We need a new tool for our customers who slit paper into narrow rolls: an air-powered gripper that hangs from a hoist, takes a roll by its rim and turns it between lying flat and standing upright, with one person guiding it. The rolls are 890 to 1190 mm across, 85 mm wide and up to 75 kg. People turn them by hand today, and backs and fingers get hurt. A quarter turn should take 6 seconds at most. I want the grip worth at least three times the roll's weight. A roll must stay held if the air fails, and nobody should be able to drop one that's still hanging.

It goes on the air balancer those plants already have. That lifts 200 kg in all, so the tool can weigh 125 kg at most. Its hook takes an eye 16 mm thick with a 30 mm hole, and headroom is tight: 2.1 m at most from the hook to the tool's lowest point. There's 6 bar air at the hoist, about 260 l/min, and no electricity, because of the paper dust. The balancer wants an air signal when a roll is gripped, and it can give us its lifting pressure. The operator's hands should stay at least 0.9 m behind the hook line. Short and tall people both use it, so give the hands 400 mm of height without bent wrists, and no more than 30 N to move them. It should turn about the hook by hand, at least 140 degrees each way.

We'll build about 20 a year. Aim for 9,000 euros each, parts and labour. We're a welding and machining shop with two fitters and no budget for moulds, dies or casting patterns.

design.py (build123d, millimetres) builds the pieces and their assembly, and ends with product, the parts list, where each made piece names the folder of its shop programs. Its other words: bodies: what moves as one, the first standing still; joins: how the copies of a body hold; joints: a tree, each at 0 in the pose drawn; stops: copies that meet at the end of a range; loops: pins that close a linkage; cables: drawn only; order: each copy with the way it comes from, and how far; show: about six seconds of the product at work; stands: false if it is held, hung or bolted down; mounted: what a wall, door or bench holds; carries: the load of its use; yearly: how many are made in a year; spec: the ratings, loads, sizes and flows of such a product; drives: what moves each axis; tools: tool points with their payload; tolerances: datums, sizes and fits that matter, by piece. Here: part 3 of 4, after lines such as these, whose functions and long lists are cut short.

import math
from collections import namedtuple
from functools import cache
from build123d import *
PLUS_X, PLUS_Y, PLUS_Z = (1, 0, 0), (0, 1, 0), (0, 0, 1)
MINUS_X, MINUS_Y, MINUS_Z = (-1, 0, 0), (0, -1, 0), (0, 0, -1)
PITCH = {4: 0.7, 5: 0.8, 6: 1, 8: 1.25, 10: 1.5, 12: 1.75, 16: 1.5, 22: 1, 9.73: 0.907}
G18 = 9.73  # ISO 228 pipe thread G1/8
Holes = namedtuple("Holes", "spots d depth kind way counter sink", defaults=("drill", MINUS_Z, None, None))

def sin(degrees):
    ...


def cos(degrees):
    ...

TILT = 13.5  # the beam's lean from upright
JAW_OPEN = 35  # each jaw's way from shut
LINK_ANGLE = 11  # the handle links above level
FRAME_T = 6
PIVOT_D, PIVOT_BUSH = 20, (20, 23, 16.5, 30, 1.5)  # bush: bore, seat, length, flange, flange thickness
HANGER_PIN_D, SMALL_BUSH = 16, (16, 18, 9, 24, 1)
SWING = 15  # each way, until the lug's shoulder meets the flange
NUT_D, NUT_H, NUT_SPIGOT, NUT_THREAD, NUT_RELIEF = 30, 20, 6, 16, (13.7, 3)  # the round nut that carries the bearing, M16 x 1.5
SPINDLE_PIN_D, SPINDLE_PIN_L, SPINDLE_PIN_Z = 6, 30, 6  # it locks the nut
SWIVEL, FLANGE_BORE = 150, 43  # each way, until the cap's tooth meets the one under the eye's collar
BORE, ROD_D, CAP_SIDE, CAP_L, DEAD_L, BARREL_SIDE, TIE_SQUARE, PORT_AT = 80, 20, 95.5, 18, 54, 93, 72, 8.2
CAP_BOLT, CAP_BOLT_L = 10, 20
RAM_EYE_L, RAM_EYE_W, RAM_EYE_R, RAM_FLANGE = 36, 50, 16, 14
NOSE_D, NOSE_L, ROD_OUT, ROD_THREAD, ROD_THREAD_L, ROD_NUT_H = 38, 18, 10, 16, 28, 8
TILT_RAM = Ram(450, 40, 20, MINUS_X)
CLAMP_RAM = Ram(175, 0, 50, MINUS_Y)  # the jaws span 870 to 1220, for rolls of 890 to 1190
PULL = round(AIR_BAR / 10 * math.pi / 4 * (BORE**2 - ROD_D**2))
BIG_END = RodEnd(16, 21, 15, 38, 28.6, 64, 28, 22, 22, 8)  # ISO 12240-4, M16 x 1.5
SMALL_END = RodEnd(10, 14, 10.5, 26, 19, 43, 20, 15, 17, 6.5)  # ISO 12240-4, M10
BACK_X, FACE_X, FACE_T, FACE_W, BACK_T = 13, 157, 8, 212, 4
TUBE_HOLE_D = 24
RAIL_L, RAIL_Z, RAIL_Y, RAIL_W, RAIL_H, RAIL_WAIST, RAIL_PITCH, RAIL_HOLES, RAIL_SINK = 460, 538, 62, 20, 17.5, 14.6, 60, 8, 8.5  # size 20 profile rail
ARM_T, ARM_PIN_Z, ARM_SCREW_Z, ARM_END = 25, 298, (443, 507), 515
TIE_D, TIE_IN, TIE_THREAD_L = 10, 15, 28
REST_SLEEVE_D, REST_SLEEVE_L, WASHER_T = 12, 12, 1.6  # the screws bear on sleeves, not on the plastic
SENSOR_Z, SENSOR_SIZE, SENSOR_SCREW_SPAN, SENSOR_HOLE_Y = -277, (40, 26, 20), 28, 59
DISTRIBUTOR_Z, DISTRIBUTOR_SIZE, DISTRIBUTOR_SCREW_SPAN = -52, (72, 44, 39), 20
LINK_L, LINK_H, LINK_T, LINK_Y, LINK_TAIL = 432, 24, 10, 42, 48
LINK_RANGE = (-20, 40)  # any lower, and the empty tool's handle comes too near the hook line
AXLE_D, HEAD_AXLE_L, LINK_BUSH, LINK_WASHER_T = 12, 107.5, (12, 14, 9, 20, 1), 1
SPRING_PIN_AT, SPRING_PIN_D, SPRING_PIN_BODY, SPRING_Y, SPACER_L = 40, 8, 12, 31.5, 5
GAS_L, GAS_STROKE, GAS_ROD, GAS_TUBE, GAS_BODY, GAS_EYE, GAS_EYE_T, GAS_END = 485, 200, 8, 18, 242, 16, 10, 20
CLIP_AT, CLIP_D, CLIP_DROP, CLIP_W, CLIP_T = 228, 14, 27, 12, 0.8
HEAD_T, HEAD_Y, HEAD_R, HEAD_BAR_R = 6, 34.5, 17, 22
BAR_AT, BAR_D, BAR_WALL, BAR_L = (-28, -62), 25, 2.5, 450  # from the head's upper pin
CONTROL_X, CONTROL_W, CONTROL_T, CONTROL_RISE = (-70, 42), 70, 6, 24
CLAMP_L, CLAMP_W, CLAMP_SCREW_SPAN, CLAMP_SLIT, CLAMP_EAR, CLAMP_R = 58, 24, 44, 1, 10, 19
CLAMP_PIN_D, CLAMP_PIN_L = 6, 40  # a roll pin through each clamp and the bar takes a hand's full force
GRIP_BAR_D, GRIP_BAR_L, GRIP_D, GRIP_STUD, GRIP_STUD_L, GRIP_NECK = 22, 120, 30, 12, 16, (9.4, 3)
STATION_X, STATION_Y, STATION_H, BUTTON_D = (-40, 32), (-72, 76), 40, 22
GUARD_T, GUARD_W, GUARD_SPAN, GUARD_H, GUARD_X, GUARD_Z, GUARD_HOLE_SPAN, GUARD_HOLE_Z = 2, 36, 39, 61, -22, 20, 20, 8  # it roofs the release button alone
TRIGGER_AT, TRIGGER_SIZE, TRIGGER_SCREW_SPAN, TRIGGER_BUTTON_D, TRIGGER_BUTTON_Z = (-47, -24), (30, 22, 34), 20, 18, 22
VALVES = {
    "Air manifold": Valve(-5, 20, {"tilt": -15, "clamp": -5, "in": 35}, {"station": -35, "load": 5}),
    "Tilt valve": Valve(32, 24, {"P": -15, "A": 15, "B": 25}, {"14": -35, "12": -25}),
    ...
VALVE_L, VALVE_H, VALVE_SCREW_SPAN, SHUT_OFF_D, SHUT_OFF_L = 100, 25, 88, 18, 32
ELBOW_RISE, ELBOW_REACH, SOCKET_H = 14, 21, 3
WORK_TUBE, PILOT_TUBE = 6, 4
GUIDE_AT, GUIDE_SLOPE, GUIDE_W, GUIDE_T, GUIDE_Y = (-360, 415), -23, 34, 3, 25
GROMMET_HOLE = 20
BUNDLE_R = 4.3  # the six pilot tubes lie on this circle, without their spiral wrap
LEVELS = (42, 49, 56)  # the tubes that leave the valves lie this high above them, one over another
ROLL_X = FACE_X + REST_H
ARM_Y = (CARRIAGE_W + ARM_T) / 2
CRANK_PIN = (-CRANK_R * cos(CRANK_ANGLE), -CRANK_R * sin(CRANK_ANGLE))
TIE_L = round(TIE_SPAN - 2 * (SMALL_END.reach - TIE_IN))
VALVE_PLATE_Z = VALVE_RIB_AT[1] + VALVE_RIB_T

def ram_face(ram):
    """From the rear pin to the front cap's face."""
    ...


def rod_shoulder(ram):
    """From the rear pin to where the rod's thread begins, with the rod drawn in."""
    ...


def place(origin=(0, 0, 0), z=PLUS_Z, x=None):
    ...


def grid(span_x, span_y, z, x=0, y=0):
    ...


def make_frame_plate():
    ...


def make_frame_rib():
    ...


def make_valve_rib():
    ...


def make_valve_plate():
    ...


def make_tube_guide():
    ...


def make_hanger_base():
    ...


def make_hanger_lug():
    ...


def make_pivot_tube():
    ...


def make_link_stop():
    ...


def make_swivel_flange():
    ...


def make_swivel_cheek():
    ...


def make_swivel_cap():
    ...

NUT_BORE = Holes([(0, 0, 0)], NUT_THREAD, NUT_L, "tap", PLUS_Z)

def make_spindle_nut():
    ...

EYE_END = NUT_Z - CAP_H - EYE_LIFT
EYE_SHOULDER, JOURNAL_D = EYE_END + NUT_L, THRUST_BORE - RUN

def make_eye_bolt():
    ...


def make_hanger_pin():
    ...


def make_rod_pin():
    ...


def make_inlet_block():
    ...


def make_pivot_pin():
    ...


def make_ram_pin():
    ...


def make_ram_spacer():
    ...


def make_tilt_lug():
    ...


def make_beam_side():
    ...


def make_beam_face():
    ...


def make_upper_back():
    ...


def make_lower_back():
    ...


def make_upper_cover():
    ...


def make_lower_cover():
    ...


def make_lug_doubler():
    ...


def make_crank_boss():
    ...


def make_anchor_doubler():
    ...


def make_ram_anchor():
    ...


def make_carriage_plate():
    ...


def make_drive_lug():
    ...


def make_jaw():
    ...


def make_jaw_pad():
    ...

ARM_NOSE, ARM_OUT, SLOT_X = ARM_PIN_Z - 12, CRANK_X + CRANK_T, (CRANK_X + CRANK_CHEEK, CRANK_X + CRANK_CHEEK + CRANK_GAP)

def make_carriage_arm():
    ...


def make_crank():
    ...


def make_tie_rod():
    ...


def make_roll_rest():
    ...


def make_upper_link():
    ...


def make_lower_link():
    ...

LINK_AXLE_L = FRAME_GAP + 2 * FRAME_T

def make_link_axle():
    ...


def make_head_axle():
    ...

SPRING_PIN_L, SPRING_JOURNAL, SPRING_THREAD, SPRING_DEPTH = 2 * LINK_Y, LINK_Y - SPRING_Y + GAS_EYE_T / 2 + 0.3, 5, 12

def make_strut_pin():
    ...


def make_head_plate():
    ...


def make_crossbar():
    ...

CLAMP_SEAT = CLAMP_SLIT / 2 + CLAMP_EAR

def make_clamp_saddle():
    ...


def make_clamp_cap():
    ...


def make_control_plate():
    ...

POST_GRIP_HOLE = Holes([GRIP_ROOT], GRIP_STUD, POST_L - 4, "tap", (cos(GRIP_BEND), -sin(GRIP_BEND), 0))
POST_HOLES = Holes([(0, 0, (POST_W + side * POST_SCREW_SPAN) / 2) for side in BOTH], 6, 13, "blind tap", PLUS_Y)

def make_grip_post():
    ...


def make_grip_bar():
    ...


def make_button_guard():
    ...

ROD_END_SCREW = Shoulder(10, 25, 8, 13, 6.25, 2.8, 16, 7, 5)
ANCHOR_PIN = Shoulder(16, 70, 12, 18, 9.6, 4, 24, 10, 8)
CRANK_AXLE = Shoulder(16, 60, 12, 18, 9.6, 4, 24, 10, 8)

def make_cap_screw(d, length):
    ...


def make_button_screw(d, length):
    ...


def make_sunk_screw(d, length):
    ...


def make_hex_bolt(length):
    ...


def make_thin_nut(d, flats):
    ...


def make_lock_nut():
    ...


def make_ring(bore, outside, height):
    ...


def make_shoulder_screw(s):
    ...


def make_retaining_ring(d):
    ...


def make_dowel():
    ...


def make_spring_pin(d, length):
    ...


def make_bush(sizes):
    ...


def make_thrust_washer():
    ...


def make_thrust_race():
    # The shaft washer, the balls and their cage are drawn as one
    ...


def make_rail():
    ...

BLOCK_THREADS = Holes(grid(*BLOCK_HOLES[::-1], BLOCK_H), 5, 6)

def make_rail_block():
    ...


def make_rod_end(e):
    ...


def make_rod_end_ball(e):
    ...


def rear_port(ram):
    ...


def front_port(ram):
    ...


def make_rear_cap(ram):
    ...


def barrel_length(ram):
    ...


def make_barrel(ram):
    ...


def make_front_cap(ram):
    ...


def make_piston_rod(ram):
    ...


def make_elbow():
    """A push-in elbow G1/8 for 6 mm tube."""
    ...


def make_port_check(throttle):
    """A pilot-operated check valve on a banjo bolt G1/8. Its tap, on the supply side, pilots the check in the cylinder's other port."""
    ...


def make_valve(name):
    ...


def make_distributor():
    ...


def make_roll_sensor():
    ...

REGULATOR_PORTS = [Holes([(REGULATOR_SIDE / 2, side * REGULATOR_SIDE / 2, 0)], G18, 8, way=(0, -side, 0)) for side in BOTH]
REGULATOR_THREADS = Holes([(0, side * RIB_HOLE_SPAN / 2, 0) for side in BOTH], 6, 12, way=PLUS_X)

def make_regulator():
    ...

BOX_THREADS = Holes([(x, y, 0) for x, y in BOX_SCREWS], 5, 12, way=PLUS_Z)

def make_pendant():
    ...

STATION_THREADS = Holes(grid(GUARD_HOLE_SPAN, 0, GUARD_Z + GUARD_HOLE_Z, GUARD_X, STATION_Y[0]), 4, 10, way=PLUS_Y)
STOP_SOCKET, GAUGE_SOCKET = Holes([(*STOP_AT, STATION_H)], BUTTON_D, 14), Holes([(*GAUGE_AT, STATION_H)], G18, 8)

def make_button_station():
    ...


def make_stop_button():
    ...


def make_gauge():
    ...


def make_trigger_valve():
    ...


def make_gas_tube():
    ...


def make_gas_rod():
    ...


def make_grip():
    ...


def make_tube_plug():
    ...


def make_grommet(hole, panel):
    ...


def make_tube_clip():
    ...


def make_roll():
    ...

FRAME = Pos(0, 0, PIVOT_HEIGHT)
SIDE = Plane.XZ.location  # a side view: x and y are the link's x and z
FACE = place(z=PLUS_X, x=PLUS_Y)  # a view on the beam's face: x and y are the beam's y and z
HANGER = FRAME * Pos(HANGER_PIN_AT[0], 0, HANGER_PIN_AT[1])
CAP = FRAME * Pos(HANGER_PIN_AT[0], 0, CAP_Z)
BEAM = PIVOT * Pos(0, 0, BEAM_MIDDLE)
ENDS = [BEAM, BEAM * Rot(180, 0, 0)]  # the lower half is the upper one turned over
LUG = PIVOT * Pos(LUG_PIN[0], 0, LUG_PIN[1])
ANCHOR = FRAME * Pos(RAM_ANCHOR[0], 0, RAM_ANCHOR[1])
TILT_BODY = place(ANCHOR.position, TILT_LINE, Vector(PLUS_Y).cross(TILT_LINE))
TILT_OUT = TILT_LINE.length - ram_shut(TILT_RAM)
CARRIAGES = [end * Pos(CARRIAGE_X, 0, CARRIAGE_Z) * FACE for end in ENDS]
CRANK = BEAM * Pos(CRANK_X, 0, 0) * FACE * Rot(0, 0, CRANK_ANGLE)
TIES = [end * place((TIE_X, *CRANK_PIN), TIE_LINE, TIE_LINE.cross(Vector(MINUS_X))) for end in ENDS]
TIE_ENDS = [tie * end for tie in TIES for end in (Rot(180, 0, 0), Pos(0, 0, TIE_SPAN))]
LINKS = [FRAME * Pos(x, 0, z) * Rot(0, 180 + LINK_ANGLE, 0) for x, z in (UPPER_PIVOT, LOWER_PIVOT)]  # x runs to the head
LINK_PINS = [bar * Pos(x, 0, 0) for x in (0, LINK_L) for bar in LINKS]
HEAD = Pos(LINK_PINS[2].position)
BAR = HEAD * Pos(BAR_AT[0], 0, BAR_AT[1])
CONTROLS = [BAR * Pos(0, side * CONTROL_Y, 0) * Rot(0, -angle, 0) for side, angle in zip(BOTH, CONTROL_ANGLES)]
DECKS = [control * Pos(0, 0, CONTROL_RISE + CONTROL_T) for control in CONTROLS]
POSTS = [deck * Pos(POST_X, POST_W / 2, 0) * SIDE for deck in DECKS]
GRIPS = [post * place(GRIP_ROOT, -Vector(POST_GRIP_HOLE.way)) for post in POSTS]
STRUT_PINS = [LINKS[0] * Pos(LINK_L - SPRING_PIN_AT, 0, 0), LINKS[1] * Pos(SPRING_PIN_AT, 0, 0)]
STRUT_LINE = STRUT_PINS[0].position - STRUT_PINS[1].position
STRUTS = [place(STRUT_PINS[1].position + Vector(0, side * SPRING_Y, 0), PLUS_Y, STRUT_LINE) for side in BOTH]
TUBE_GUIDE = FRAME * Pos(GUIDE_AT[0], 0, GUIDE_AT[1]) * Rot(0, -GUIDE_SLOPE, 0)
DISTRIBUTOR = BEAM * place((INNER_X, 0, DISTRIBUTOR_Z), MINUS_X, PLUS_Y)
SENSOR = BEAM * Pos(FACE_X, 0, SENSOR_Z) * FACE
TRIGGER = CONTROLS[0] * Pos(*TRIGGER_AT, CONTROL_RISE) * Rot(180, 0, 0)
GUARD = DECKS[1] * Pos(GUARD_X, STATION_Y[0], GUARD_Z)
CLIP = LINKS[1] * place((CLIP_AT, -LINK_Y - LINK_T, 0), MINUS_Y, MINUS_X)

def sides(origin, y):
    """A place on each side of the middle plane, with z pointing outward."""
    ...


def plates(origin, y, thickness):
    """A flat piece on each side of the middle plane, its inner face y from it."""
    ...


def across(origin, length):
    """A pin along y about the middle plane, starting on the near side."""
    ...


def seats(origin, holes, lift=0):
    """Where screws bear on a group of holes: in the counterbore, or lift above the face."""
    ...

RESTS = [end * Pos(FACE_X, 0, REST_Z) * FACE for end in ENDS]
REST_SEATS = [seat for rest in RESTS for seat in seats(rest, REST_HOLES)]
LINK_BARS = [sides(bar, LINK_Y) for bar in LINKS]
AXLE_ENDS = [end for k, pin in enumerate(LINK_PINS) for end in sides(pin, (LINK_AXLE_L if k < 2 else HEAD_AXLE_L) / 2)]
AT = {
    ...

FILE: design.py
    "Tie screw": [end * Pos(SLOT_X[0], y, z) * FACE for end in ENDS for y, z in (CRANK_PIN, (-ARM_Y, ARM_PIN_Z))],
    "Roll rest": RESTS,
    "Rest sleeve": [seat * Pos(0, 0, -REST_SLEEVE_L) for seat in REST_SEATS],
    "Rest washer": REST_SEATS,
    "Rest screw": [seat * Pos(0, 0, WASHER_T) for seat in REST_SEATS],
    "Roll sensor valve": [SENSOR],
    "Sensor screw": [SENSOR * Pos(spot) for spot in grid(SENSOR_SCREW_SPAN, 0, SENSOR_SIZE[2])],
    "Face grommet": [SENSOR * Pos(SENSOR_HOLE_Y, 0, 0)],
    "Clamp distributor": [DISTRIBUTOR],
    "Distributor screw": [DISTRIBUTOR * Pos(spot) for spot in grid(DISTRIBUTOR_SCREW_SPAN, 0, DISTRIBUTOR_SIZE[2])],
    "Upper link": LINK_BARS[0],
    "Lower link": LINK_BARS[1],
    "Link bush": [bush for pin in LINK_PINS for bush in sides(pin, LINK_Y + LINK_T)],
    "Link axle": [across(pin, LINK_AXLE_L) for pin in LINK_PINS[:2]],
    "Head axle": [across(pin, HEAD_AXLE_L) for pin in LINK_PINS[2:]],
    "Axle washer": AXLE_ENDS,
    "Axle screw, thread lock": [end * Pos(0, 0, WASHER_T) for end in AXLE_ENDS],
    "Link washer": [seat for pin in LINK_PINS[2:] for seat in sides(pin, HEAD_Y + HEAD_T)],
    "Strut pin": [across(pin, SPRING_PIN_L) for pin in STRUT_PINS],
    "Strut spacer": [seat for pin in STRUT_PINS for seat in sides(pin, LINK_Y - SPACER_L)],
    "Strut screw": [seat for pin in STRUT_PINS for seat in sides(pin, LINK_Y + LINK_T)],
    "Gas spring tube": STRUTS,
    "Gas spring rod": [strut * Pos(STRUT_LINE.length, 0, 0) for strut in STRUTS],
    "Tube clip": [CLIP],
    "Clip screw": [CLIP * Pos(0, 0, 2 * CLIP_T - 0.1)],
    "Head plate": plates(HEAD, HEAD_Y, HEAD_T),
    "Crossbar": [BAR * SIDE],
    "Bar plug": sides(BAR, BAR_L / 2),
    "Clamp saddle": [control * Pos(0, CLAMP_W / 2, 0) * SIDE for control in CONTROLS],
    "Clamp cap": [control * Rot(180, 0, 0) * Pos(0, CLAMP_W / 2, 0) * SIDE for control in CONTROLS],
    "Clamp screw": [control * place(spot, MINUS_Z) for control in CONTROLS for spot in grid(CLAMP_SCREW_SPAN, 0, -CLAMP_SEAT)],
    "Clamp pin": [control * Pos(0, 0, -CLAMP_R) for control in CONTROLS],
    "Saddle screw": [deck * Pos(spot) for deck in DECKS for spot in grid(CLAMP_SCREW_SPAN, 0, 0)],
    "Control plate": [deck * Pos(0, 0, -CONTROL_T) for deck in DECKS],
    "Grip post": POSTS,
    "Post screw": [seat for post in POSTS for seat in seats(post, POST_HOLES, CONTROL_T)],
    "Grip bar": GRIPS,
    "Grip": GRIPS,
    "Hoist pendant": DECKS[:1],
    "Button station": DECKS[1:],
    "Stop button": seats(DECKS[1], STOP_SOCKET),
    "Grip gauge": seats(DECKS[1], GAUGE_SOCKET),
    "Box screw": [seat for deck in DECKS for seat in seats(deck, BOX_THREADS, CONTROL_T)],
    "Button guard": [GUARD],
    "Guard screw": seats(DECKS[1], STATION_THREADS, GUARD_T),
    "Trigger valve": [TRIGGER],
    "Trigger screw": [TRIGGER * Pos(spot) for spot in grid(TRIGGER_SCREW_SPAN, 0, TRIGGER_SIZE[2])],
    "Paper roll": [BEAM * Pos(ROLL_X, 0, 0) * FACE],
}

if __name__ == "__main__":
    assembly = Compound(children=[
        *[at * make_eye_bolt() for at in AT["Eye bolt"]],  # Eye bolt
        *[at * make_spindle_nut() for at in AT["Spindle nut"]],  # Spindle nut
        *[at * make_spring_pin(SPINDLE_PIN_D, SPINDLE_PIN_L) for at in AT["Spindle pin"]],  # Spindle pin
        *[at * make_thrust_race() for at in AT["Thrust bearing shaft washer"]],  # Thrust bearing shaft washer
        *[at * make_thrust_washer() for at in AT["Thrust bearing housing washer"]],  # Thrust bearing housing washer
        *[at * make_swivel_cap() for at in AT["Swivel cap"]],  # Swivel cap
        *[at * make_bush(PIVOT_BUSH) for at in AT["Swivel bush"]],  # Swivel bush
        *[at * make_swivel_flange() for at in AT["Swivel flange"]],  # Swivel flange
        *[at * make_swivel_cheek() for at in AT["Swivel cheek"]],  # Swivel cheek
        *[at * make_ring(8.4, 16, WASHER_T) for at in AT["Cap washer"]],  # Cap washer
        *[at * make_hex_bolt(35) for at in AT["Cap bolt"]],  # Cap bolt
        *[at * make_inlet_block() for at in AT["Inlet block"]],  # Inlet block
        *[at * make_hex_bolt(55) for at in AT["Inlet bolt"]],  # Inlet bolt
        *[at * make_lock_nut() for at in AT["Flange nut"]],  # Flange nut
        *[at * make_elbow() for at in AT["Inlet elbow"]],  # Inlet elbow
        *[at * make_hanger_pin() for at in AT["Hanger pin"]],  # Hanger pin
        *[at * make_retaining_ring(HANGER_PIN_D) for at in AT["Hanger pin ring"]],  # Hanger pin ring
        *[at * make_frame_plate() for at in AT["Frame plate"]],  # Frame plate
        *[at * make_frame_rib() for at in AT["Frame rib"]],  # Frame rib
        *[at * make_valve_rib() for at in AT["Valve rib"]],  # Valve rib
        *[at * make_tube_guide() for at in AT["Tube guide"]],  # Tube guide
        *[at * make_grommet(GROMMET_HOLE, GUIDE_T) for at in AT["Grommet"]],  # Grommet
        *[at * make_hanger_base() for at in AT["Hanger base"]],  # Hanger base
        *[at * make_hanger_lug() for at in AT["Hanger lug"]],  # Hanger lug
        *[at * make_bush(SMALL_BUSH) for at in AT["Hanger bush"]],  # Hanger bush
        *[at * make_pivot_tube() for at in AT["Pivot tube"]],  # Pivot tube
        *[at * make_bush(PIVOT_BUSH) for at in AT["Pivot bush"]],  # Pivot bush
        *[at * make_link_stop() for at in AT["Link stop"]],  # Link stop
        *[at * make_ram_pin() for at in AT["Ram pin"]],  # Ram pin
        *[at * make_ram_spacer() for at in AT["Ram spacer"]],  # Ram spacer
        *[at * make_pivot_pin() for at in AT["Pivot pin"]],  # Pivot pin
        *[at * make_ring(8.4, 24, 2) for at in AT["Pin washer"]],  # Pin washer
        *[at * make_button_screw(8, 16) for at in AT["Pin screw, thread lock"]],  # Pin screw, thread lock
        *[at * make_regulator() for at in AT["Filter regulator"]],  # Filter regulator
        *[at * make_cap_screw(6, 16) for at in AT["Regulator screw"]],  # Regulator screw
        *[at * make_elbow() for at in AT["Regulator elbow"]],  # Regulator elbow
        *[at * make_valve_plate() for at in AT["Valve plate"]],  # Valve plate
        *[at * make_button_screw(5, 10) for at in AT["Valve plate screw"]],  # Valve plate screw
        *[at * make_valve("Air manifold") for at in AT["Air manifold"]],  # Air manifold
        *[at * make_valve("Tilt valve") for at in AT["Tilt valve"]],  # Tilt valve
        *[at * make_valve("Clamp valve") for at in AT["Clamp valve"]],  # Clamp valve
        *[at * make_valve("Shuttle valve") for at in AT["Shuttle valve"]],  # Shuttle valve
        *[at * make_valve("Grip pressure valve") for at in AT["Grip pressure valve"]],  # Grip pressure valve
        *[at * make_valve("Load valve") for at in AT["Load valve"]],  # Load valve
        *[at * make_valve("Set-down valve") for at in AT["Set-down valve"]],  # Set-down valve
        *[at * make_cap_screw(4, 30) for at in AT["Valve screw"]],  # Valve screw
        *[at * make_rear_cap(TILT_RAM) for at in AT["Tilt cylinder rear cap"]],  # Tilt cylinder rear cap
        *[at * make_barrel(TILT_RAM) for at in AT["Tilt cylinder barrel"]],  # Tilt cylinder barrel
        *[at * make_front_cap(TILT_RAM) for at in AT["Tilt cylinder front cap"]],  # Tilt cylinder front cap
        *[at * make_piston_rod(TILT_RAM) for at in AT["Tilt cylinder rod"]],  # Tilt cylinder rod
        *[at * make_port_check(True) for at in AT["Tilt check valve"]],  # Tilt check valve
        *[at * make_rear_cap(CLAMP_RAM) for at in AT["Clamp cylinder rear cap"]],  # Clamp cylinder rear cap
        *[at * make_barrel(CLAMP_RAM) for at in AT["Clamp cylinder barrel"]],  # Clamp cylinder barrel
        *[at * make_front_cap(CLAMP_RAM) for at in AT["Clamp cylinder front cap"]],  # Clamp cylinder front cap
        *[at * make_piston_rod(CLAMP_RAM) for at in AT["Clamp cylinder rod"]],  # Clamp cylinder rod
        *[at * make_port_check(False) for at in AT["Clamp check valve"]],  # Clamp check valve
        *[at * make_thin_nut(ROD_THREAD, 24) for at in AT["Rod nut"]],  # Rod nut
        *[at * make_rod_end(BIG_END) for at in AT["Rod end"]],  # Rod end
        *[at * make_rod_end_ball(BIG_END) for at in AT["Rod end ball"]],  # Rod end ball
        *[at * make_rod_pin() for at in AT["Rod pin"]],  # Rod pin
        *[at * make_retaining_ring(BIG_END.bore) for at in AT["Rod pin ring"]],  # Rod pin ring
        *[at * make_beam_face() for at in AT["Beam face"]],  # Beam face
        *[at * make_beam_side() for at in AT["Beam side"]],  # Beam side
        *[at * make_upper_back() for at in AT["Upper back"]],  # Upper back
        *[at * make_lower_back() for at in AT["Lower back"]],  # Lower back
        *[at * make_upper_cover() for at in AT["Upper cover"]],  # Upper cover
        *[at * make_lower_cover() for at in AT["Lower cover"]],  # Lower cover
        *[at * make_button_screw(5, 10) for at in AT["Cover screw"]],  # Cover screw
        *[at * make_lug_doubler() for at in AT["Lug doubler"]],  # Lug doubler
        *[at * make_anchor_doubler() for at in AT["Anchor doubler"]],  # Anchor doubler
        *[at * make_crank_boss() for at in AT["Crank boss"]],  # Crank boss
        *[at * make_tilt_lug() for at in AT["Tilt lug"]],  # Tilt lug
        *[at * make_cap_screw(8, 20) for at in AT["Lug screw"]],  # Lug screw

        *[at * make_ram_anchor() for at in AT["Ram anchor"]],  # Ram anchor
        *[at * make_cap_screw(10, 40) for at in AT["Anchor screw"]],  # Anchor screw
        *[at * make_dowel() for at in AT["Anchor dowel"]],  # Anchor dowel
        *[at * make_shoulder_screw(ANCHOR_PIN) for at in AT["Anchor pin"]],  # Anchor pin
        *[at * make_rail() for at in AT["Rail"]],  # Rail
        *[at * make_cap_screw(5, 16) for at in AT["Rail screw"]],  # Rail screw
        *[at * make_rail_block() for at in AT["Rail block"]],  # Rail block
        *[at * make_carriage_plate() for at in AT["Carriage plate"]],  # Carriage plate
        *[at * make_cap_screw(5, 20) for at in AT["Block screw"]],  # Block screw
        *[at * make_drive_lug() for at in AT["Drive lug"]],  # Drive lug
        *[at * make_cap_screw(8, 30) for at in AT["Drive screw"]],  # Drive screw
        *[at * make_jaw() for at in AT["Jaw"]],  # Jaw
        *[at * make_cap_screw(10, 30) for at in AT["Jaw screw"]],  # Jaw screw
        *[at * make_dowel() for at in AT["Jaw dowel"]],  # Jaw dowel
        *[at * make_jaw_pad() for at in AT["Jaw pad"]],  # Jaw pad
        *[at * make_carriage_arm() for at in AT["Carriage arm"]],  # Carriage arm
        *[at * make_cap_screw(8, 30) for at in AT["Arm screw"]],  # Arm screw
        *[at * make_crank() for at in AT["Crank"]],  # Crank
        *[at * make_bush(SMALL_BUSH) for at in AT["Crank bush"]],  # Crank bush
        *[at * make_shoulder_screw(CRANK_AXLE) for at in AT["Crank axle"]],  # Crank axle
        *[at * make_tie_rod() for at in AT["Tie rod"]],  # Tie rod
        *[at * make_thin_nut(TIE_D, 16) for at in AT["Tie nut"]],  # Tie nut
        *[at * make_rod_end(SMALL_END) for at in AT["Tie rod end"]],  # Tie rod end
        *[at * make_rod_end_ball(SMALL_END) for at in AT["Tie rod ball"]],  # Tie rod ball
        *[at * make_shoulder_screw(ROD_END_SCREW) for at in AT["Tie screw"]],  # Tie screw
        *[at * make_roll_rest() for at in AT["Roll rest"]],  # Roll rest
        *[at * make_ring(6.4, REST_SLEEVE_D, REST_SLEEVE_L) for at in AT["Rest sleeve"]],  # Rest sleeve
        *[at * make_ring(6.4, 18, WASHER_T) for at in AT["Rest washer"]],  # Rest washer
        *[at * make_cap_screw(6, 20) for at in AT["Rest screw"]],  # Rest screw
        *[at * make_roll_sensor() for at in AT["Roll sensor valve"]],  # Roll sensor valve
        *[at * make_cap_screw(4, 25) for at in AT["Sensor screw"]],  # Sensor screw
        *[at * make_grommet(TUBE_HOLE_D, FACE_T) for at in AT["Face grommet"]],  # Face grommet
        *[at * make_distributor() for at in AT["Clamp distributor"]],  # Clamp distributor
        *[at * make_cap_screw(4, 45) for at in AT["Distributor screw"]],  # Distributor screw
        *[at * make_upper_link() for at in AT["Upper link"]],  # Upper link
        *[at * make_lower_link() for at in AT["Lower link"]],  # Lower link
        *[at * make_bush(LINK_BUSH) for at in AT["Link bush"]],  # Link bush
        *[at * make_link_axle() for at in AT["Link axle"]],  # Link axle
        *[at * make_head_axle() for at in AT["Head axle"]],  # Head axle
        *[at * make_ring(6.4, 18, WASHER_T) for at in AT["Axle washer"]],  # Axle washer
        *[at * make_button_screw(6, 12) for at in AT["Axle screw, thread lock"]],  # Axle screw, thread lock
        *[at * make_ring(12.2, 24, LINK_WASHER_T) for at in AT["Link washer"]],  # Link washer
        *[at * make_strut_pin() for at in AT["Strut pin"]],  # Strut pin
        *[at * make_ring(8.2, 14, SPACER_L) for at in AT["Strut spacer"]],  # Strut spacer
        *[at * make_sunk_screw(5, 20) for at in AT["Strut screw"]],  # Strut screw
        *[at * make_gas_tube() for at in AT["Gas spring tube"]],  # Gas spring tube
        *[at * make_gas_rod() for at in AT["Gas spring rod"]],  # Gas spring rod
        *[at * make_tube_clip() for at in AT["Tube clip"]],  # Tube clip
        *[at * make_button_screw(5, 10) for at in AT["Clip screw"]],  # Clip screw
        *[at * make_head_plate() for at in AT["Head plate"]],  # Head plate
        *[at * make_crossbar() for at in AT["Crossbar"]],  # Crossbar
        *[at * make_tube_plug() for at in AT["Bar plug"]],  # Bar plug
        *[at * make_clamp_saddle() for at in AT["Clamp saddle"]],  # Clamp saddle
        *[at * make_clamp_cap() for at in AT["Clamp cap"]],  # Clamp cap
        *[at * make_cap_screw(6, 20) for at in AT["Clamp screw"]],  # Clamp screw
        *[at * make_spring_pin(CLAMP_PIN_D, CLAMP_PIN_L) for at in AT["Clamp pin"]],  # Clamp pin
        *[at * make_sunk_screw(6, 16) for at in AT["Saddle screw"]],  # Saddle screw
        *[at * make_control_plate() for at in AT["Control plate"]],  # Control plate
        *[at * make_grip_post() for at in AT["Grip post"]],  # Grip post
        *[at * make_cap_screw(6, 16) for at in AT["Post screw"]],  # Post screw
        *[at * make_grip_bar() for at in AT["Grip bar"]],  # Grip bar
        *[at * make_grip() for at in AT["Grip"]],  # Grip
        *[at * make_pendant() for at in AT["Hoist pendant"]],  # Hoist pendant
        *[at * make_button_station() for at in AT["Button station"]],  # Button station
        *[at * make_stop_button() for at in AT["Stop button"]],  # Stop button
        *[at * make_gauge() for at in AT["Grip gauge"]],  # Grip gauge
        *[at * make_cap_screw(5, 16) for at in AT["Box screw"]],  # Box screw
        *[at * make_button_guard() for at in AT["Button guard"]],  # Button guard
        *[at * make_button_screw(4, 10) for at in AT["Guard screw"]],  # Guard screw
        *[at * make_trigger_valve() for at in AT["Trigger valve"]],  # Trigger valve
        *[at * make_cap_screw(4, 40) for at in AT["Trigger screw"]],  # Trigger screw
        *[at * make_roll() for at in AT["Paper roll"]],  # Paper roll
    ])


# ================================================================ the product
BLUE, ALLOY, BLACK_STEEL, ZINC = "#0a30b0 paint", "anodised aluminium", "blackened steel", "zinc steel"
STEEL, SHAFTING, ALUMINIUM = "structural steel S355", "alloy steel 42CrMo4", "aluminium 6061-T6"


def copies(*names):
    return [f"{name}-{k + 1}" for name in names for k in range(len(AT[name]))]


def some(name, *numbers):
    return [f"{name}-{k}" for k in numbers]


def half(end, *names):
    """The first or the second half of each piece's copies: the upper or lower jaw's, the near or far side's."""
    return [copy for name in names for copy in copies(name)[end * len(AT[name]) // 2:(end + 1) * len(AT[name]) // 2]]


def where(copy):
    name, _, number = copy.rpartition("-")
    return AT[name][int(number) - 1]


def point(origin, spot=(0, 0, 0)):
    return [round(v, 4) for v in (origin * Pos(spot)).position]


def way(origin, direction=PLUS_Z):
    return [round(v, 7) for v in (origin * Pos(direction)).position - origin.position]


def threads(*groups, male=False):
    return [{"male": male, "d": h.d, "pitch": PITCH[h.d], "from": list(spot), "to": list(Vector(spot) + Vector(h.way) * h.depth)} for h in groups for spot in h.spots]


def stud(d, start, end):
    return [{"male": True, "d": d, "pitch": PITCH[d], "from": [0, 0, start], "to": [0, 0, end]}]


def made(material, finish, *names):
    return {name: {"folder": name.lower().replace(" ", "_"), "material": material, "finish": finish} for name in names}


def unit(name, material, finish, grams, tapped=None, **more):
    return {"bought": name, "material": material, "finish": finish, "grams": grams, **({"threads": tapped} if tapped else {}), **more}


def cylinder(name, ram):
    options = f"rod {ram.extension} longer" + (f", stop tube {ram.stop_tube}" if ram.stop_tube else "")
    sold = f"compact air cylinder ISO 21287, 80 x {ram.stroke}, M16 x 1.5 {options}, rear eye MP4, cushioned, {PULL} N pull at 6 bar"
    shoulder = rod_shoulder(ram)
    rear, front = [Holes(grid(TIE_SQUARE, TIE_SQUARE, z), CAP_BOLT, CAP_BOLT_L, way=inward) for z, inward in ((RAM_EYE_L + CAP_L, PLUS_Z), (ram_face(ram) - CAP_L, MINUS_Z))]
    return {
        f"{name} cylinder rear cap": unit(sold, "aluminium", "black paint", 900, threads(rear_port(ram)) + threads(rear, male=True)),
        f"{name} cylinder barrel": unit(sold, "aluminium", ALLOY, round(7.5 * barrel_length(ram)), threads(rear, front)),
        f"{name} cylinder front cap": unit(sold, "aluminium", "black paint", 480, threads(front_port(ram)) + threads(front, male=True)),
        f"{name} cylinder rod": unit(sold, "chromed steel C45", "chrome", round(380 + 2.47 * (ram.stroke + ram.stop_tube + ram.extension)), stud(ROD_THREAD, shoulder, shoulder + ROD_THREAD_L)),
    }


def shoulder_screw(s, grams):
    return unit(f"shoulder screw {s.d} x {s.length}, M{s.thread}, ISO 7379, 12.9, thread lock", "alloy steel 12.9", BLACK_STEEL, grams, stud(s.thread, -s.neck_l, -s.thread_l))


def rod_end_thread(e):
    return threads(Holes([(0, 0, -e.reach)], e.bore, e.thread_l, way=PLUS_Z))


THRUST, GUIDE = "single-direction thrust ball bearing 51104, 20 x 35 x 10, 15.1 kN", f"profile rail 20, {RAIL_L} long, with two standard carriage blocks, 17.8 kN each"
BIG_EYE, SMALL_EYE = "piston rod eye ISO 8139, M16 x 1.5, bore 16, 28.5 kN", "spherical rod eye ISO 12240-4 K, M10, bore 10, 14 kN"
GAS_SPRING = "gas spring with eyes 8/18, stroke 200, length 485, 115 N"
COMPOSITE_BUSH = unit("flanged composite bush 20 x 23 x 16.5, flange 30", "mild steel strip with sintered bronze and PTFE lining", "tin-plated steel", 16)
PLAIN_BUSH = unit("flanged plain bush 16 x 18 x 9, flange 24, plastic", "filled pa6 with solid lubricant", "dark grey plastic", 1)
SMALL_ELBOW = unit("push-in elbow G1/8, 6 mm tube, swivelling, 10 bar", "brass", "nickel", 14, stud(G18, 0, -6))
SPIRAL_RING = unit("spiral retaining ring for a 16 mm shaft, groove 15.2 x 1.1", "spring steel", "blackened spring steel", 0.7)
CATALOGUE = {
    "ISO4017 M8x35": ["Cap bolt"], "ISO4017 M8x55": ["Inlet bolt"], "ISO7089 M8": ["Cap washer"], "ISO7040 M8": ["Flange nut"], "ISO7380 M8x16": ["Pin screw, thread lock"], "ISO7380 M6x12": ["Axle screw, thread lock"],
    "ISO7380 M5x10": ["Clip screw", "Cover screw", "Valve plate screw"], "ISO7380 M4x10": ["Guard screw"], "ISO10642 M5x20": ["Strut screw"], "ISO4762 M4x25": ["Sensor screw"], "ISO4762 M4x30": ["Valve screw"],
    "ISO4762 M4x40": ["Trigger screw"], "ISO4762 M4x45": ["Distributor screw"], "ISO4762 M5x16": ["Rail screw", "Box screw"], "ISO4762 M5x20": ["Block screw"], "ISO4762 M6x16": ["Regulator screw", "Post screw"],
    "ISO4762 M6x20": ["Rest screw", "Clamp screw"], "ISO10642 M6x16": ["Saddle screw"], "ISO4762 M8x20": ["Lug screw"], "ISO4762 M8x30": ["Drive screw", "Arm screw"], "ISO4762 M10x40": ["Anchor screw"],
    "ISO4762 M10x30": ["Jaw screw"], "ISO4035 M16x1.5": ["Rod nut"], "ISO4035 M10": ["Tie nut"], "ISO2338 8x20": ["Jaw dowel", "Anchor dowel"],
}
PIECES = {
    **made(STEEL, BLUE, "Frame plate", "Frame rib", "Valve rib", "Valve plate", "Tube guide", "Hanger base", "Hanger lug", "Pivot tube", "Link stop", "Swivel flange", "Swivel cheek"),
    **made(STEEL, BLUE, "Beam face", "Beam side", "Upper back", "Lower back", "Lug doubler", "Anchor doubler", "Crank boss", "Head plate", "Crossbar", "Control plate"),
    **made(SHAFTING, ZINC, "Eye bolt", "Spindle nut", "Hanger pin", "Rod pin", "Pivot pin", "Ram pin", "Link axle", "Head axle", "Strut pin", "Tie rod", "Grip bar"),
    **made(ALUMINIUM, ALLOY, "Swivel cap", "Inlet block", "Ram spacer", "Ram anchor", "Carriage plate", "Drive lug", "Jaw", "Crank", "Grip post"),
    **made(ALUMINIUM, BLUE, "Tilt lug", "Carriage arm", "Upper link", "Lower link", "Clamp saddle", "Clamp cap"),
    **made("rubber NR", "#5a3018 rubber", "Jaw pad"),
    **made("HDPE", "#9aa4b0 plastic", "Roll rest"),
    **made("aluminium 5052-H32", "#d0a810 paint", "Button guard"),
    **made("aluminium 5052-H32", BLUE, "Upper cover", "Lower cover"),
    **{name: {"bought": sold} for sold, names in CATALOGUE.items() for name in names},
    **cylinder("Tilt", TILT_RAM),
    **cylinder("Clamp", CLAMP_RAM),
    "Spindle pin": unit("roll pin ISO 8752, 6 x 30", "spring steel", "oiled spring steel", 4.1),
    "Clamp pin": unit("roll pin ISO 8752, 6 x 40", "spring steel", "oiled spring steel", 5.5),
    "Thrust bearing shaft washer": unit(THRUST, "bearing steel 100Cr6", "ground steel", 24.6),
    "Thrust bearing housing washer": unit(THRUST, "bearing steel 100Cr6", "ground steel", 14.4),
    "Swivel bush": COMPOSITE_BUSH,
    "Pivot bush": COMPOSITE_BUSH,
    "Hanger bush": PLAIN_BUSH,
    "Crank bush": PLAIN_BUSH,
    "Link bush": unit("flanged steel-backed PTFE bush 12 x 14 x 9, flange 20", "mild steel strip with sintered bronze and PTFE lining", "tin-plated steel", 3.8),
    "Link washer": unit("thrust washer 12.2 x 24 x 1", "acetal (POM)", "black plastic", 0.5),
    "Hanger pin ring": SPIRAL_RING,
    "Rod pin ring": SPIRAL_RING,
    "Pin washer": unit("large or penny washer ISO7093 M8, 24 x 2", "steel", BLACK_STEEL, 6),
    "Axle washer": unit("large washer ISO7093 M6, 18 x 1.6, blackened", "steel", BLACK_STEEL, 3),
    "Rest washer": unit("large or penny washer ISO7093 M6, 18 x 1.6, zinc steel", "steel", ZINC, 3),
    "Rest sleeve": unit("plain spacer for M6, 12 long, outside 12", "aluminium", "plain aluminium", 2.6),
    "Grommet": unit("snap-in nylon bushing for a 20 mm hole, bore 17, 3 mm panel", "PA66", "black plastic", 1, flexible=True),
    "Face grommet": unit("snap-in nylon bushing for a 24 mm hole, bore 21, 8 mm panel", "PA66", "black plastic", 1.5, flexible=True),
    "Strut spacer": unit("round spacer M8 x 5, bore 8.2, outside 14, nylon", "PA6", "black plastic", 0.6),
    "Inlet elbow": SMALL_ELBOW,
    "Regulator elbow": SMALL_ELBOW,
    "Clamp check valve": unit("pilot-operated check valve G1/8 with bleed button, 6 mm push-in, pilot and tap 4 mm, 10 bar", "aluminium", "black plastic", 40, stud(G18, 0, -6)),
    "Tilt check valve": unit("pilot-operated check valve G1/8 with meter-out throttle and bleed button, 6 mm push-in, pilot and tap 4 mm, 10 bar", "aluminium", "black plastic", 48, stud(G18, 0, -6)),
    "Filter regulator": unit("air filter-regulator G1/8 with gauge and non-return valve, 0.5 to 8 bar", "aluminium", "light grey paint", 230, threads(*REGULATOR_PORTS, REGULATOR_THREADS)),
    "Air manifold": unit("air manifold with lockable 3/2 shut-off and venting valve, four outlets, push-in ports, 10 bar", "aluminium", ALLOY, 130),
    "Tilt valve": unit("air-piloted valve 5/3, spring-centred, exhaust centre, push-in ports, 10 bar", "aluminium", ALLOY, 150),
    "Clamp valve": unit("air-piloted valve 5/3, spring-centred, closed centre, with exhaust throttles and twin outlets, push-in ports, 10 bar", "aluminium", ALLOY, 160),
    "Shuttle valve": unit("air shuttle valve (OR) with a through port, 4 mm push-in, 10 bar", "aluminium", ALLOY, 100),
    "Grip pressure valve": unit("differential pressure sequence valve 3/2, normally shut, set to open at 5.3 bar, with gauge port, 4 mm push-in", "aluminium", ALLOY, 130),
    "Load valve": unit("air-piloted memory valve 3/2, detented, twin outlets, push-in ports, 10 bar", "aluminium", ALLOY, 120),
    "Set-down valve": unit("adjustable air-piloted valve 3/2, normally open, shuts at 1 to 6 bar, twin outlets, push-in ports", "aluminium", ALLOY, 130),
    "Clamp distributor": unit("air distributor block, two passages with twin outlets, 6 mm push-in, 10 bar", "PBT", "black plastic", 110),
    "Roll sensor valve": unit("plunger air valve 3/2, switches at 3 of its 9 mm stroke, 4 mm push-in, 10 bar", "aluminium", "black paint", 60),
    "Hoist pendant": unit("air balancer pendant valve, levers for up and down, 6 mm push-in", "aluminium", "#8e8e8a paint", 480, threads(BOX_THREADS)),
    "Button station": unit("pneumatic push-button station, three 3/2 valves and a stop valve, 4 mm push-in", "aluminium", "dark grey paint", 500, threads(BOX_THREADS, STATION_THREADS, STOP_SOCKET, GAUGE_SOCKET)),
    "Stop button": unit("latching mushroom head 40 for a 22 mm stop valve, ISO 13850, turn to release", "PA66", "#a01c18 plastic", 35, stud(BUTTON_D, 0, -12)),
    "Grip gauge": unit("pressure gauge 27, back entry G1/8, 0 to 10 bar", "ABS", "white plastic", 20, stud(G18, 0, -6)),
    "Trigger valve": unit("twin push-button air valve, two 3/2, 4 mm push-in, 10 bar", "aluminium", "#1a2490 paint", 55),
    "Rod end": unit(BIG_EYE, "zinc steel", "brass", 166, rod_end_thread(BIG_END)),
    "Rod end ball": unit(BIG_EYE, "bearing steel", "chrome", 54),
    "Tie rod end": unit(SMALL_EYE, "zinc steel", ZINC, 55, rod_end_thread(SMALL_END)),
    "Tie rod ball": unit(SMALL_EYE, "bearing steel", "chrome", 17),
    "Anchor pin": shoulder_screw(ANCHOR_PIN, 156),
    "Crank axle": shoulder_screw(CRANK_AXLE, 140),
    "Tie screw": shoulder_screw(ROD_END_SCREW, 30),
    "Rail": unit(GUIDE, "bearing steel", BLACK_STEEL, 1017),
    "Rail block": unit(GUIDE, "bearing steel", "ground steel", 300, threads(BLOCK_THREADS)),
    "Gas spring tube": unit(GAS_SPRING, "mild steel S235", "black paint", 158),
    "Gas spring rod": unit(GAS_SPRING, "steel C35", BLACK_STEEL, 115),
    "Tube clip": unit("P-clip 14 mm, band 12 wide, M5", "zinc steel", ZINC, 7),
    "Bar plug": unit("ribbed end plug for 25 x 2.5 tube", "polyethylene", "#0a30b0 plastic", 3),
    "Grip": unit("push-on hand grip for 22 mm bar, 124 long", "rubber", "grey rubber", 48),
    "Paper roll": unit("paper roll 940 x 85 on a 76 core", "card", "#dcb88e paint", 50000, prop=True),
}
PIECES["Lug screw"]["finish"] = ZINC
PIECES["Eye bolt"]["threads"] = stud(NUT_THREAD, EYE_END, EYE_SHOULDER - NUT_RELIEF[1])
PIECES["Spindle nut"]["threads"] = threads(NUT_BORE)
PIECES["Grip bar"]["threads"] = stud(GRIP_STUD, -GRIP_STUD_L, -GRIP_NECK[1])
PIECES["Grip post"]["threads"] = threads(POST_GRIP_HOLE, POST_HOLES)
PIECES["Tie rod"]["threads"] = stud(TIE_D, 0, TIE_THREAD_L) + stud(TIE_D, TIE_L - TIE_THREAD_L, TIE_L)

JAW_SET = ("Clamp cylinder rod", "Rail block", "Carriage plate", "Block screw", "Drive lug", "Drive screw", "Jaw", "Jaw screw", "Jaw dowel", "Jaw pad", "Carriage arm", "Arm screw")
ROD_SET = ("Rod nut", "Rod end", "Rod end ball", "Rod pin", "Rod pin ring")
CONTROL_SET = ("Bar plug", "Clamp saddle", "Clamp cap", "Clamp screw", "Clamp pin", "Control plate", "Grip post", "Post screw", "Grip bar", "Saddle screw", "Grip", "Box screw")


def jaw_body(end):
    return half(end, *JAW_SET) + [f"{name}-{end + 2}" for name in ROD_SET] + some("Tie rod ball", 2 * end + 2) + some("Tie screw", 2 * end + 2)


def link_body(k, name):
    return copies(name) + half(k, "Strut pin", "Strut spacer", "Strut screw") + some("Link bush", 2 * k + 1, 2 * k + 2, 2 * k + 5, 2 * k + 6)


BODIES = {
    "hook": copies("Eye bolt", "Spindle nut", "Spindle pin", "Thrust bearing shaft washer"),
    "swivel": copies("Thrust bearing housing washer", "Swivel cap", "Swivel bush", "Swivel flange", "Swivel cheek", "Cap washer", "Cap bolt", "Inlet block", "Inlet bolt", "Flange nut", "Inlet elbow", "Hanger pin", "Hanger pin ring"),
    "frame": copies("Frame plate", "Frame rib", "Valve rib", "Tube guide", "Grommet", "Hanger base", "Hanger lug", "Hanger bush", "Pivot tube", "Pivot bush", "Link stop", "Ram pin", "Ram spacer", "Link axle")
    + copies("Filter regulator", "Regulator screw", "Regulator elbow", "Valve plate", "Valve plate screw", *VALVES, "Valve screw") + half(0, "Pin washer", "Pin screw, thread lock", "Axle washer", "Axle screw, thread lock"),
    "tilt barrel": copies("Tilt cylinder rear cap", "Tilt cylinder barrel", "Tilt cylinder front cap", "Tilt check valve"),
    "tilt rod": ["Tilt cylinder rod-1", "Rod nut-1", "Rod end-1"],
    "beam": copies("Beam face", "Beam side", "Upper back", "Lower back", "Lug doubler", "Anchor doubler", "Crank boss", "Tilt lug", "Lug screw", "Pivot pin", "Ram anchor", "Anchor screw", "Anchor dowel", "Anchor pin", "Rail", "Rail screw", "Crank axle")
    + copies("Clamp cylinder rear cap", "Clamp cylinder barrel", "Clamp cylinder front cap", "Clamp check valve", "Roll rest", "Rest sleeve", "Rest washer", "Rest screw", "Roll sensor valve", "Sensor screw", "Face grommet", "Clamp distributor", "Distributor screw")
    + copies("Upper cover", "Lower cover", "Cover screw") + half(1, "Pin washer", "Pin screw, thread lock") + ["Rod end ball-1", "Rod pin-1", "Rod pin ring-1"],
    "upper jaw": jaw_body(0),
    "lower jaw": jaw_body(1),
    "crank": copies("Crank", "Crank bush") + some("Tie rod ball", 1, 3) + some("Tie screw", 1, 3),
    "upper tie": half(0, "Tie rod", "Tie nut", "Tie rod end"),
    "lower tie": half(1, "Tie rod", "Tie nut", "Tie rod end"),
    "upper link": link_body(0, "Upper link"),
    "lower link": link_body(1, "Lower link") + copies("Tube clip", "Clip screw"),
    "head": copies("Head plate", "Crossbar", "Head axle", "Link washer", *CONTROL_SET, "Hoist pendant", "Button station", "Stop button", "Grip gauge", "Button guard", "Guard screw", "Trigger valve", "Trigger screw") + half(1, "Axle washer", "Axle screw, thread lock"),
    **{f"{side} spring {part}": [f"Gas spring {part}-{k + 1}"] for k, side in enumerate(("near", "far")) for part in ("tube", "rod")},
    "roll": copies("Paper roll"),
}


def joined(kind, these, those):
    return [[a, b, kind] for a in these for b in those]


# All welds are MAG fillets; the tabs are plug-welded in their slots and ground flush. The grip bars and the screws of the jaws, rails, lugs and anchors get thread lock too.
JOINS = [
    *joined("weld", copies("Frame rib", "Tube guide", "Hanger base", "Pivot tube", "Link stop"), copies("Frame plate")),
    *[[rib, plate, "weld"] for rib, plate in zip(copies("Valve rib"), copies("Frame plate"))],
    *joined("weld", ["Hanger lug-1"], ["Hanger base-1"]),
    *joined("weld", copies("Swivel cheek"), ["Swivel flange-1"]),
    *joined("weld", copies("Beam face", "Upper back", "Lower back", "Lug doubler", "Anchor doubler"), copies("Beam side")),
    *joined("weld", copies("Crank boss", "Anchor doubler"), ["Beam face-1"]),
    *joined("weld", copies("Head plate"), ["Crossbar-1"]),
    *joined("press", ["Spindle pin-1", "Thrust bearing shaft washer-1"], ["Spindle nut-1"]),  # the washer has a transition fit, and the load holds it on its shoulder
    *[[clip, pin, "snap"] for clip, pin in zip(copies("Hanger pin ring", "Rod pin ring"), copies("Hanger pin", "Rod pin"))],  # spiral rings are wound into their grooves
    *joined("snap", copies("Grommet"), ["Tube guide-1"]),
    *joined("snap", ["Face grommet-1"], ["Beam face-1"]),
    *joined("press", ["Swivel bush-1"], ["Swivel cap-1"]),
    *joined("press", copies("Hanger bush"), ["Hanger lug-1"]),
    *joined("press", copies("Pivot bush"), ["Pivot tube-1"]),
    *joined("press", copies("Crank bush"), ["Crank-1"]),
    *joined("press", copies("Bar plug"), ["Crossbar-1"]),
    *[[dowel, anchor, "press"] for dowel, anchor in zip(copies("Anchor dowel"), copies("Ram anchor"))],
    *[[f"Link bush-{k + 1}", f"{('Upper', 'Lower')[k // 2 % 2]} link-{k % 2 + 1}", "press"] for k in range(8)],
    *[join for end in (0, 1) for join in joined("press", half(end, "Jaw dowel"), half(end, "Carriage plate")) + joined("glue", half(end, "Jaw pad"), half(end, "Jaw"))],
    *[join for side in (0, 1) for join in joined("press", half(side, "Grip"), half(side, "Grip bar")) + joined("clamp", half(side, "Clamp saddle", "Clamp cap"), ["Crossbar-1"])],
    *[join for side in (0, 1) for join in joined("press", half(side, "Clamp pin"), half(side, "Clamp saddle", "Clamp cap") + ["Crossbar-1"])],
]


def hinge(name, on, moves, origin, axis=PLUS_Y, **more):
    return {"name": name, "type": "hinge", "on": on, "moves": moves, "at": point(origin), "axis": way(origin, axis), **more}


def slide(name, on, moves, origin, axis, travel, **more):
    return {**hinge(name, on, moves, origin, axis, range=[round(v, 2) for v in travel], **more), "type": "slide"}


def loop(a, b, origin, axis=PLUS_Y):
    return {"between": [a, b], "at": point(origin), "axis": way(origin, axis)}


JAW_RANGE = (-JAW_OPEN, CLAMP_RAM.stroke - JAW_OPEN)
TILT_RANGE = [angle - TILT for angle in (-0.9, 98.8)]  # the cylinder's cushioned ends are the stops; the way past 90 levels the beam while the empty tool hangs handle-down
HANDLE_RANGE = [angle - LINK_ANGLE for angle in LINK_RANGE]
PLUMB = {"swing": 0}  # the frame hangs straight while the beam and the handle move
ROLL_OFF = 150
EMPTY = {"roll": ROLL_OFF}  # with a roll between them, the jaws stop on it
JOINTS = [
    hinge("swivel", "hook", "swivel", CAP, PLUS_Z, range=[-SWIVEL, SWIVEL]),
    # The frame finds its own balance: within about 4 degrees of plumb with a roll of 50 to 75 kg, and 5 to 11 degrees handle-down when empty.
    hinge("swing", "swivel", "frame", HANGER, range=[-SWING, SWING], holds_by="load"),
    hinge("tilt", "frame", "beam", FRAME, range=TILT_RANGE, after=PLUMB),
    hinge("tilt cylinder pin", "frame", "tilt barrel", ANCHOR),
    slide("tilt stroke", "tilt barrel", "tilt rod", TILT_BODY * Pos(0, 0, ram_face(TILT_RAM)), PLUS_Z, (-TILT_OUT, TILT_RAM.stroke - TILT_OUT)),
    slide("clamp", "beam", "upper jaw", CARRIAGES[0], PLUS_Y, JAW_RANGE, after=EMPTY),
    slide("lower clamp", "beam", "lower jaw", CARRIAGES[1], PLUS_Y, JAW_RANGE, after=EMPTY),
    hinge("crank", "beam", "crank", CRANK, PLUS_Z),
    hinge("upper tie", "crank", "upper tie", TIES[0]),
    hinge("lower tie", "crank", "lower tie", TIES[1]),
    # The handle floats and is not locked: the gas springs carry its weight a little above level, and about 20 N at the grips takes it to either stop.
    hinge("handle", "frame", "upper link", LINK_PINS[0], range=HANDLE_RANGE, after=PLUMB, holds_by=["Gas spring tube-1", "Gas spring rod-1"]),
    hinge("lower link", "frame", "lower link", LINK_PINS[1]),
    hinge("head", "upper link", "head", LINK_PINS[2]),
    *[joint for side, strut in zip(("near", "far"), STRUTS) for joint in (
        hinge(f"{side} spring eye", "lower link", f"{side} spring tube", strut, PLUS_Z),
        slide(f"{side} spring stroke", f"{side} spring tube", f"{side} spring rod", strut * Pos(GAS_BODY, 0, 0), PLUS_X, (GAS_L - GAS_STROKE - STRUT_LINE.length, GAS_L - STRUT_LINE.length)),
    )],
    slide("roll", "beam", "roll", AT["Paper roll"][0], PLUS_Z, (0, ROLL_OFF), comes_out=True, holds_by=["Jaw pad-1", "Paper roll-1"]),
]
LOOPS = [
    loop("tilt rod", "beam", LUG),
    loop("upper tie", "upper jaw", TIE_ENDS[1]),
    loop("lower tie", "lower jaw", TIE_ENDS[3]),
    loop("head", "lower link", LINK_PINS[3]),
    *[loop(f"{side} spring rod", "upper link", rod, PLUS_Z) for side, rod in zip(("near", "far"), AT["Gas spring rod"])],
]


def put(these, direction=None, travel=60):
    """One step: the copies, and the way they come from."""
    these = [these] if isinstance(these, str) else these
    return {"put": these, **({"from": list(direction), "travel": travel} if direction else {})}


def each(these, axis=PLUS_Z, travel=50):
    """Steps for copies that come along an axis of their own; those that come the same way share a step."""
    steps = {}
    for copy in these:
        steps.setdefault(tuple(way(where(copy), axis)), []).append(copy)
    return [put(group, direction, travel) for direction, group in steps.items()]


def group(name, *steps):
    return {"group": name, "steps": list(steps)}


def rod_steps(name, end, k):
    """A cylinder with its lock nut and rod end."""
    out = way(where(f"Rod nut-{k}"))
    return [put(half(end, *names) if name == "Clamp" else copies(*names)) for names in [[f"{name} cylinder {part}" for part in ("rear cap", "barrel", "front cap", "rod")]]] + [
        put(f"Rod nut-{k}", out), put([f"Rod end-{k}", f"Rod end ball-{k}"], out)]


def jaw_steps(end):
    origin, k = ENDS[end], end + 2
    front, out, near = way(origin, PLUS_X), way(origin), way(origin, MINUS_Y)
    hidden = [screw for n, screw in enumerate(half(end, "Rail screw")) if n % RAIL_HOLES in (2, 4)]  # under the blocks, which are pushed along to reach them
    return [
        group(f"anchor {end + 1}", put(half(end, "Ram anchor")), put(half(end, "Anchor dowel"), front, 30)),
        {"put": [f"@anchor {end + 1}"], "path": [way(origin, (-12, 0, 0)), way(origin, (0, 0, (100, 50)[end])), way(origin, (-160, 0, 0))]}, *each(half(end, "Anchor screw")),
        group(f"clamp cylinder {end + 1}", *rod_steps("Clamp", end, k), *each(half(end, "Clamp check valve"))),
        {"put": [f"@clamp cylinder {end + 1}"], "path": [way(origin, (0, 0, (60, 40)[end])), way(BEAM, (0, 12, 0)), way(origin, (-160, 0, 0))]}, put(half(end, "Anchor pin"), near, 160),
        *[put([f"Rail-{2 * end + side + 1}", *some("Rail block", 4 * end + 2 * side + 1, 4 * end + 2 * side + 2)], front) for side in (0, 1)],
        put([screw for screw in half(end, "Rail screw") if screw not in hidden], front),
        {**put(hidden, front), "aside": {block: way(origin, (0, 0, RAIL_PITCH)) for block in half(end, "Rail block")}},
        put(half(end, "Drive lug"), front, 140),
        put(f"Rod pin-{k}", near, 160), put(f"Rod pin ring-{k}", way(origin, PLUS_Y), 100),
        group(f"carriage {end + 1}", put(half(end, "Carriage plate")), put(half(end, "Jaw dowel"), front), put(half(end, "Jaw"), front), *each(half(end, "Jaw screw")),
              *each(half(end, "Jaw pad")), put(half(end, "Carriage arm"), near), *each(half(end, "Arm screw"))),
        put(f"@carriage {end + 1}", front, 100), *each(half(end, "Block screw", "Drive screw")),
        *[put(half(end, name), front, 70) for name in ("Roll rest", "Rest sleeve", "Rest washer", "Rest screw")],
    ]


def tie_steps(end):
    a, b = 2 * end + 1, 2 * end + 2
    return [
        group(f"tie {end + 1}", put(half(end, "Tie rod")), *each(half(end, "Tie nut")), *[put([f"Tie rod end-{k}", f"Tie rod ball-{k}"], way(TIE_ENDS[k - 1])) for k in (a, b)]),
        put(f"@tie {end + 1}", way(ENDS[end], MINUS_Y), 80), *each(half(end, "Tie screw")),
    ]


def control_steps(side):
    up, down = way(DECKS[side]), way(DECKS[side], MINUS_Z)
    box = [put("Button station-1", up), put(copies("Stop button", "Grip gauge"), up), put("Button guard-1", up), *each(copies("Guard screw"))] if side else [put("Hoist pendant-1", up), put("Trigger valve-1", down), *each(copies("Trigger screw"))]
    return [
        group(f"control {side + 1}", put(half(side, "Control plate")), put(half(side, "Clamp saddle"), down), *each(half(side, "Saddle screw")), put(half(side, "Grip post"), up),
              *each(half(side, "Post screw")), *each(half(side, "Grip bar")), *each(half(side, "Grip"), travel=140), *box, *each(half(side, "Box screw"))),
        put(f"@control {side + 1}", up), put(half(side, "Clamp cap"), down), *each(half(side, "Clamp screw")), put(half(side, "Clamp pin"), down),
    ]


def link_group(name):
    k = ("Upper", "Lower").index(name.split()[0])
    return [step for side in (1, 2) for step in (
        group(f"{name} {side}", put(f"{name}-{side}"), *each(some("Link bush", 2 * k + side, 2 * k + side + 4))),
        put(f"@{name} {side}", way(where(f"{name}-{side}"))))]


FRONT, BACK = way(BEAM, PLUS_X), way(BEAM, MINUS_X)
ORDER = [
    put("Frame plate-2"), put(copies("Frame rib", "Tube guide", "Link stop", "Pivot tube") + ["Valve rib-2"], MINUS_Y, 200),
    group("hanger", put("Hanger base-1"), put("Hanger lug-1", PLUS_Z)), put("@hanger", MINUS_Y), put("Frame plate-1", MINUS_Y), put("Valve rib-1", PLUS_X, 160),
    *each(copies("Grommet", "Hanger bush"), travel=20), *each(copies("Pivot bush")),
    group("regulator", put("Filter regulator-1"), *each(copies("Regulator elbow"))), {"put": ["@regulator"], "path": [[60, 0, 0], [0, 0, -200]]},
    *each(copies("Regulator screw")),
    group("valves", put("Valve plate-1"), put(copies(*VALVES), PLUS_Z), *each(copies("Valve screw"))), put("@valves", PLUS_X, 220), *each(copies("Valve plate screw")),
    group("swivel", put("Swivel flange-1"), put(copies("Swivel cheek"), MINUS_Z),
          group("spindle", put("Swivel cap-1"), put("Swivel bush-1", PLUS_Z), put("Eye bolt-1", PLUS_Z, 80),
                group("nut", put("Spindle nut-1"), put(copies("Thrust bearing shaft washer", "Thrust bearing housing washer"), PLUS_Z)), put("@nut", MINUS_Z), put("Spindle pin-1", MINUS_X, 80)),
          put("@spindle", PLUS_Z), put(copies("Inlet block"), PLUS_Z), put(copies("Cap washer"), PLUS_Z), put(copies("Cap bolt", "Inlet bolt"), PLUS_Z, 70), put(copies("Flange nut"), MINUS_Z), *each(copies("Inlet elbow"))),
    put("@swivel", PLUS_Z), put("Hanger pin-1", MINUS_Y, 100), put("Hanger pin ring-1", PLUS_Y),
    group("beam", put("Beam face-1"), put(copies("Crank boss", "Anchor doubler"), BACK), put(copies("Beam side"), BACK), put("Lug doubler-1", BACK), put(copies("Upper back", "Lower back"), BACK),
          put("Clamp distributor-1", BACK, 180), *each(copies("Distributor screw")), *jaw_steps(0), *jaw_steps(1),
          put("Roll sensor valve-1", FRONT), *each(copies("Sensor screw")), put("Face grommet-1", FRONT, 20),
          group("crank", put("Crank-1"), *each(copies("Crank bush"))), put("@crank", FRONT), put("Crank axle-1", FRONT, 90), *tie_steps(0), *tie_steps(1),
          put("Tilt lug-1", BACK), *each(copies("Lug screw")), put(copies("Upper cover", "Lower cover"), BACK), *each(copies("Cover screw"))),
    put("@beam", FRONT, 120), put("Pivot pin-1", MINUS_Y, 220), *each(half(1, "Pin washer")), *each(half(1, "Pin screw, thread lock")),
    group("tilt cylinder", *rod_steps("Tilt", 0, 1), *each(copies("Tilt check valve"))), {"put": ["@tilt cylinder"], "path": [way(BEAM, (-25, 0, 0)), way(TILT_BODY, (0, 0, -800))]},
    put(copies("Ram spacer"), MINUS_X), put("Ram pin-1", MINUS_Y, 140), *each(half(0, "Pin washer")), *each(half(0, "Pin screw, thread lock")),
    put("Rod pin-1", MINUS_Y, 170), put("Rod pin ring-1", PLUS_Y, 100),
    group("handle", put("Crossbar-1"), put("Head plate-1", MINUS_Y, 220), put("Head plate-2", PLUS_Y, 220), put(copies("Head axle"), MINUS_Y, 120), *each(copies("Link washer")),
          group("struts", put(copies("Strut pin")), *[put([f"Gas spring tube-{k}", f"Gas spring rod-{k}"], direction) for k, direction in ((1, MINUS_Y), (2, PLUS_Y))], *each(copies("Strut spacer"))),
          put("@struts", PLUS_X), *link_group("Upper link"), *link_group("Lower link"), *each(copies("Strut screw")), *each(half(1, "Axle washer")), *each(half(1, "Axle screw, thread lock")),
          put("Tube clip-1", MINUS_Y), put("Clip screw-1", MINUS_Y), *control_steps(0), *control_steps(1), *each(copies("Bar plug"))),
    put("@handle", way(LINKS[0], PLUS_X), 120), put(copies("Link axle"), MINUS_Y, 140), *each(half(0, "Axle washer")), *each(half(0, "Axle screw, thread lock")),
    put("Paper roll-1", FRONT, 100),
]
TILT_ARM = 0.184  # the tilt cylinder's shortest lever, with the beam laid right down, in metres
PAYLOAD = 75  # kilograms


# ================================================================ air tubes
def corners(body, *spots):
    """Corners of a tube's way on one body: in the beam's coordinates on the beam, elsewhere in the frame's."""
    return [(body, ((BEAM if body == "beam" else FRAME) * Pos(spot)).position) for spot in spots]


def socket(body, origin, spot, direction, lead):
    """A tube's end in its socket, and its first corner straight out from there."""
    return [(body, (origin * Pos(Vector(spot) + Vector(direction) * out)).position) for out in (0, lead)]


def elbow(body, copy, lead):
    return socket(body, where(copy), (ELBOW_REACH - SOCKET_H, 0, ELBOW_RISE), PLUS_X, lead)


def mouth(k):
    return point(where(f"Inlet elbow-{k}"), (ELBOW_REACH - 1, 0, ELBOW_RISE))


def valve(name, port, rise):
    _, _, work, pilot = VALVES[name]
    return socket("frame", where(f"{name}-1"), (0, {**work, **pilot}[port], VALVE_H), PLUS_Z, rise)


def beside(path, y, off=0):
    """The corners of a tube that runs at y beside a path in the frame's side view, off to the outside."""
    spots = [Vector(x, y, z) for x, z in path]
    normals = [Vector(PLUS_Y).cross(b - a).normalized() for a, b in zip(spots, spots[1:])]
    return corners("frame", *[spot + (a + b) * off / (1 + a.dot(b)) for spot, a, b in zip(spots, normals[:1] + normals, normals + normals[-1:])])


def rounded(route):
    """Points and directions along a route, whose corners are rounded as widely as its legs allow."""
    legs = [b - a for (_, a), (_, b) in zip(route, route[1:])]
    room = [leg.length * (0.9 if k in (0, len(legs) - 1) else 0.5 if route[k][0] == route[k + 1][0] else 0.3) for k, leg in enumerate(legs)]
    through = [(*route[0], legs[0])]
    for k, (body, corner) in enumerate(route[1:-1]):
        cut, before, after = min(room[k], room[k + 1]), legs[k].normalized(), legs[k + 1].normalized()
        turn = before.get_angle(after)
        crown = [(body, corner + (after - before).normalized() * cut * sin(turn / 4) / cos(turn / 4), before + after)] if turn > 45 else []
        through += [(body, corner - before * cut, before), *crown, (body, corner + after * cut, after)]
    through.append((*route[-1], legs[-1]))
    return [a for a, b in zip(through, through[1:]) if (a[1] - b[1]).length > 1] + through[-1:]


def cable(d, through, finish="black plastic"):
    return {"d": d, "finish": finish, "through": [[body, [round(v, 2) for v in spot], [round(v, 4) for v in heading.normalized()]] for body, spot, heading in through]}


def work_tube(start, between, end, finish="black plastic"):
    return cable(WORK_TUBE, rounded(start + between + end[::-1]), finish)


def pilot_tube(start, between, end):
    return cable(PILOT_TUBE, rounded(start + between + end[::-1]))


def jumper(start, end, rise=20):
    """From a port on the valve plate to another."""
    return (work_tube if start[1] in VALVES[start[0]].work else pilot_tube)(valve(*start, rise), [], valve(*end, rise))


def past_regulator(name, port, level, y):
    """From a valve, backward past the regulator's knob and over its rib."""
    z = VALVE_PLATE_Z + FRAME_T + VALVE_H + LEVELS[level]
    return valve(name, port, LEVELS[level]) + corners("frame", (-42, y, z), (-68, y, z))


def on_circle(angle):
    """A tube's place in a bundle: across the frame, and off to the outside."""
    return BUNDLE_R * cos(angle), BUNDLE_R * sin(angle)

def through_guide(side, angle):
    y, off = on_circle(angle)
    return [("frame", (TUBE_GUIDE * Pos(-off, side * GUIDE_Y + y, z)).position) for z in (30, -27)]
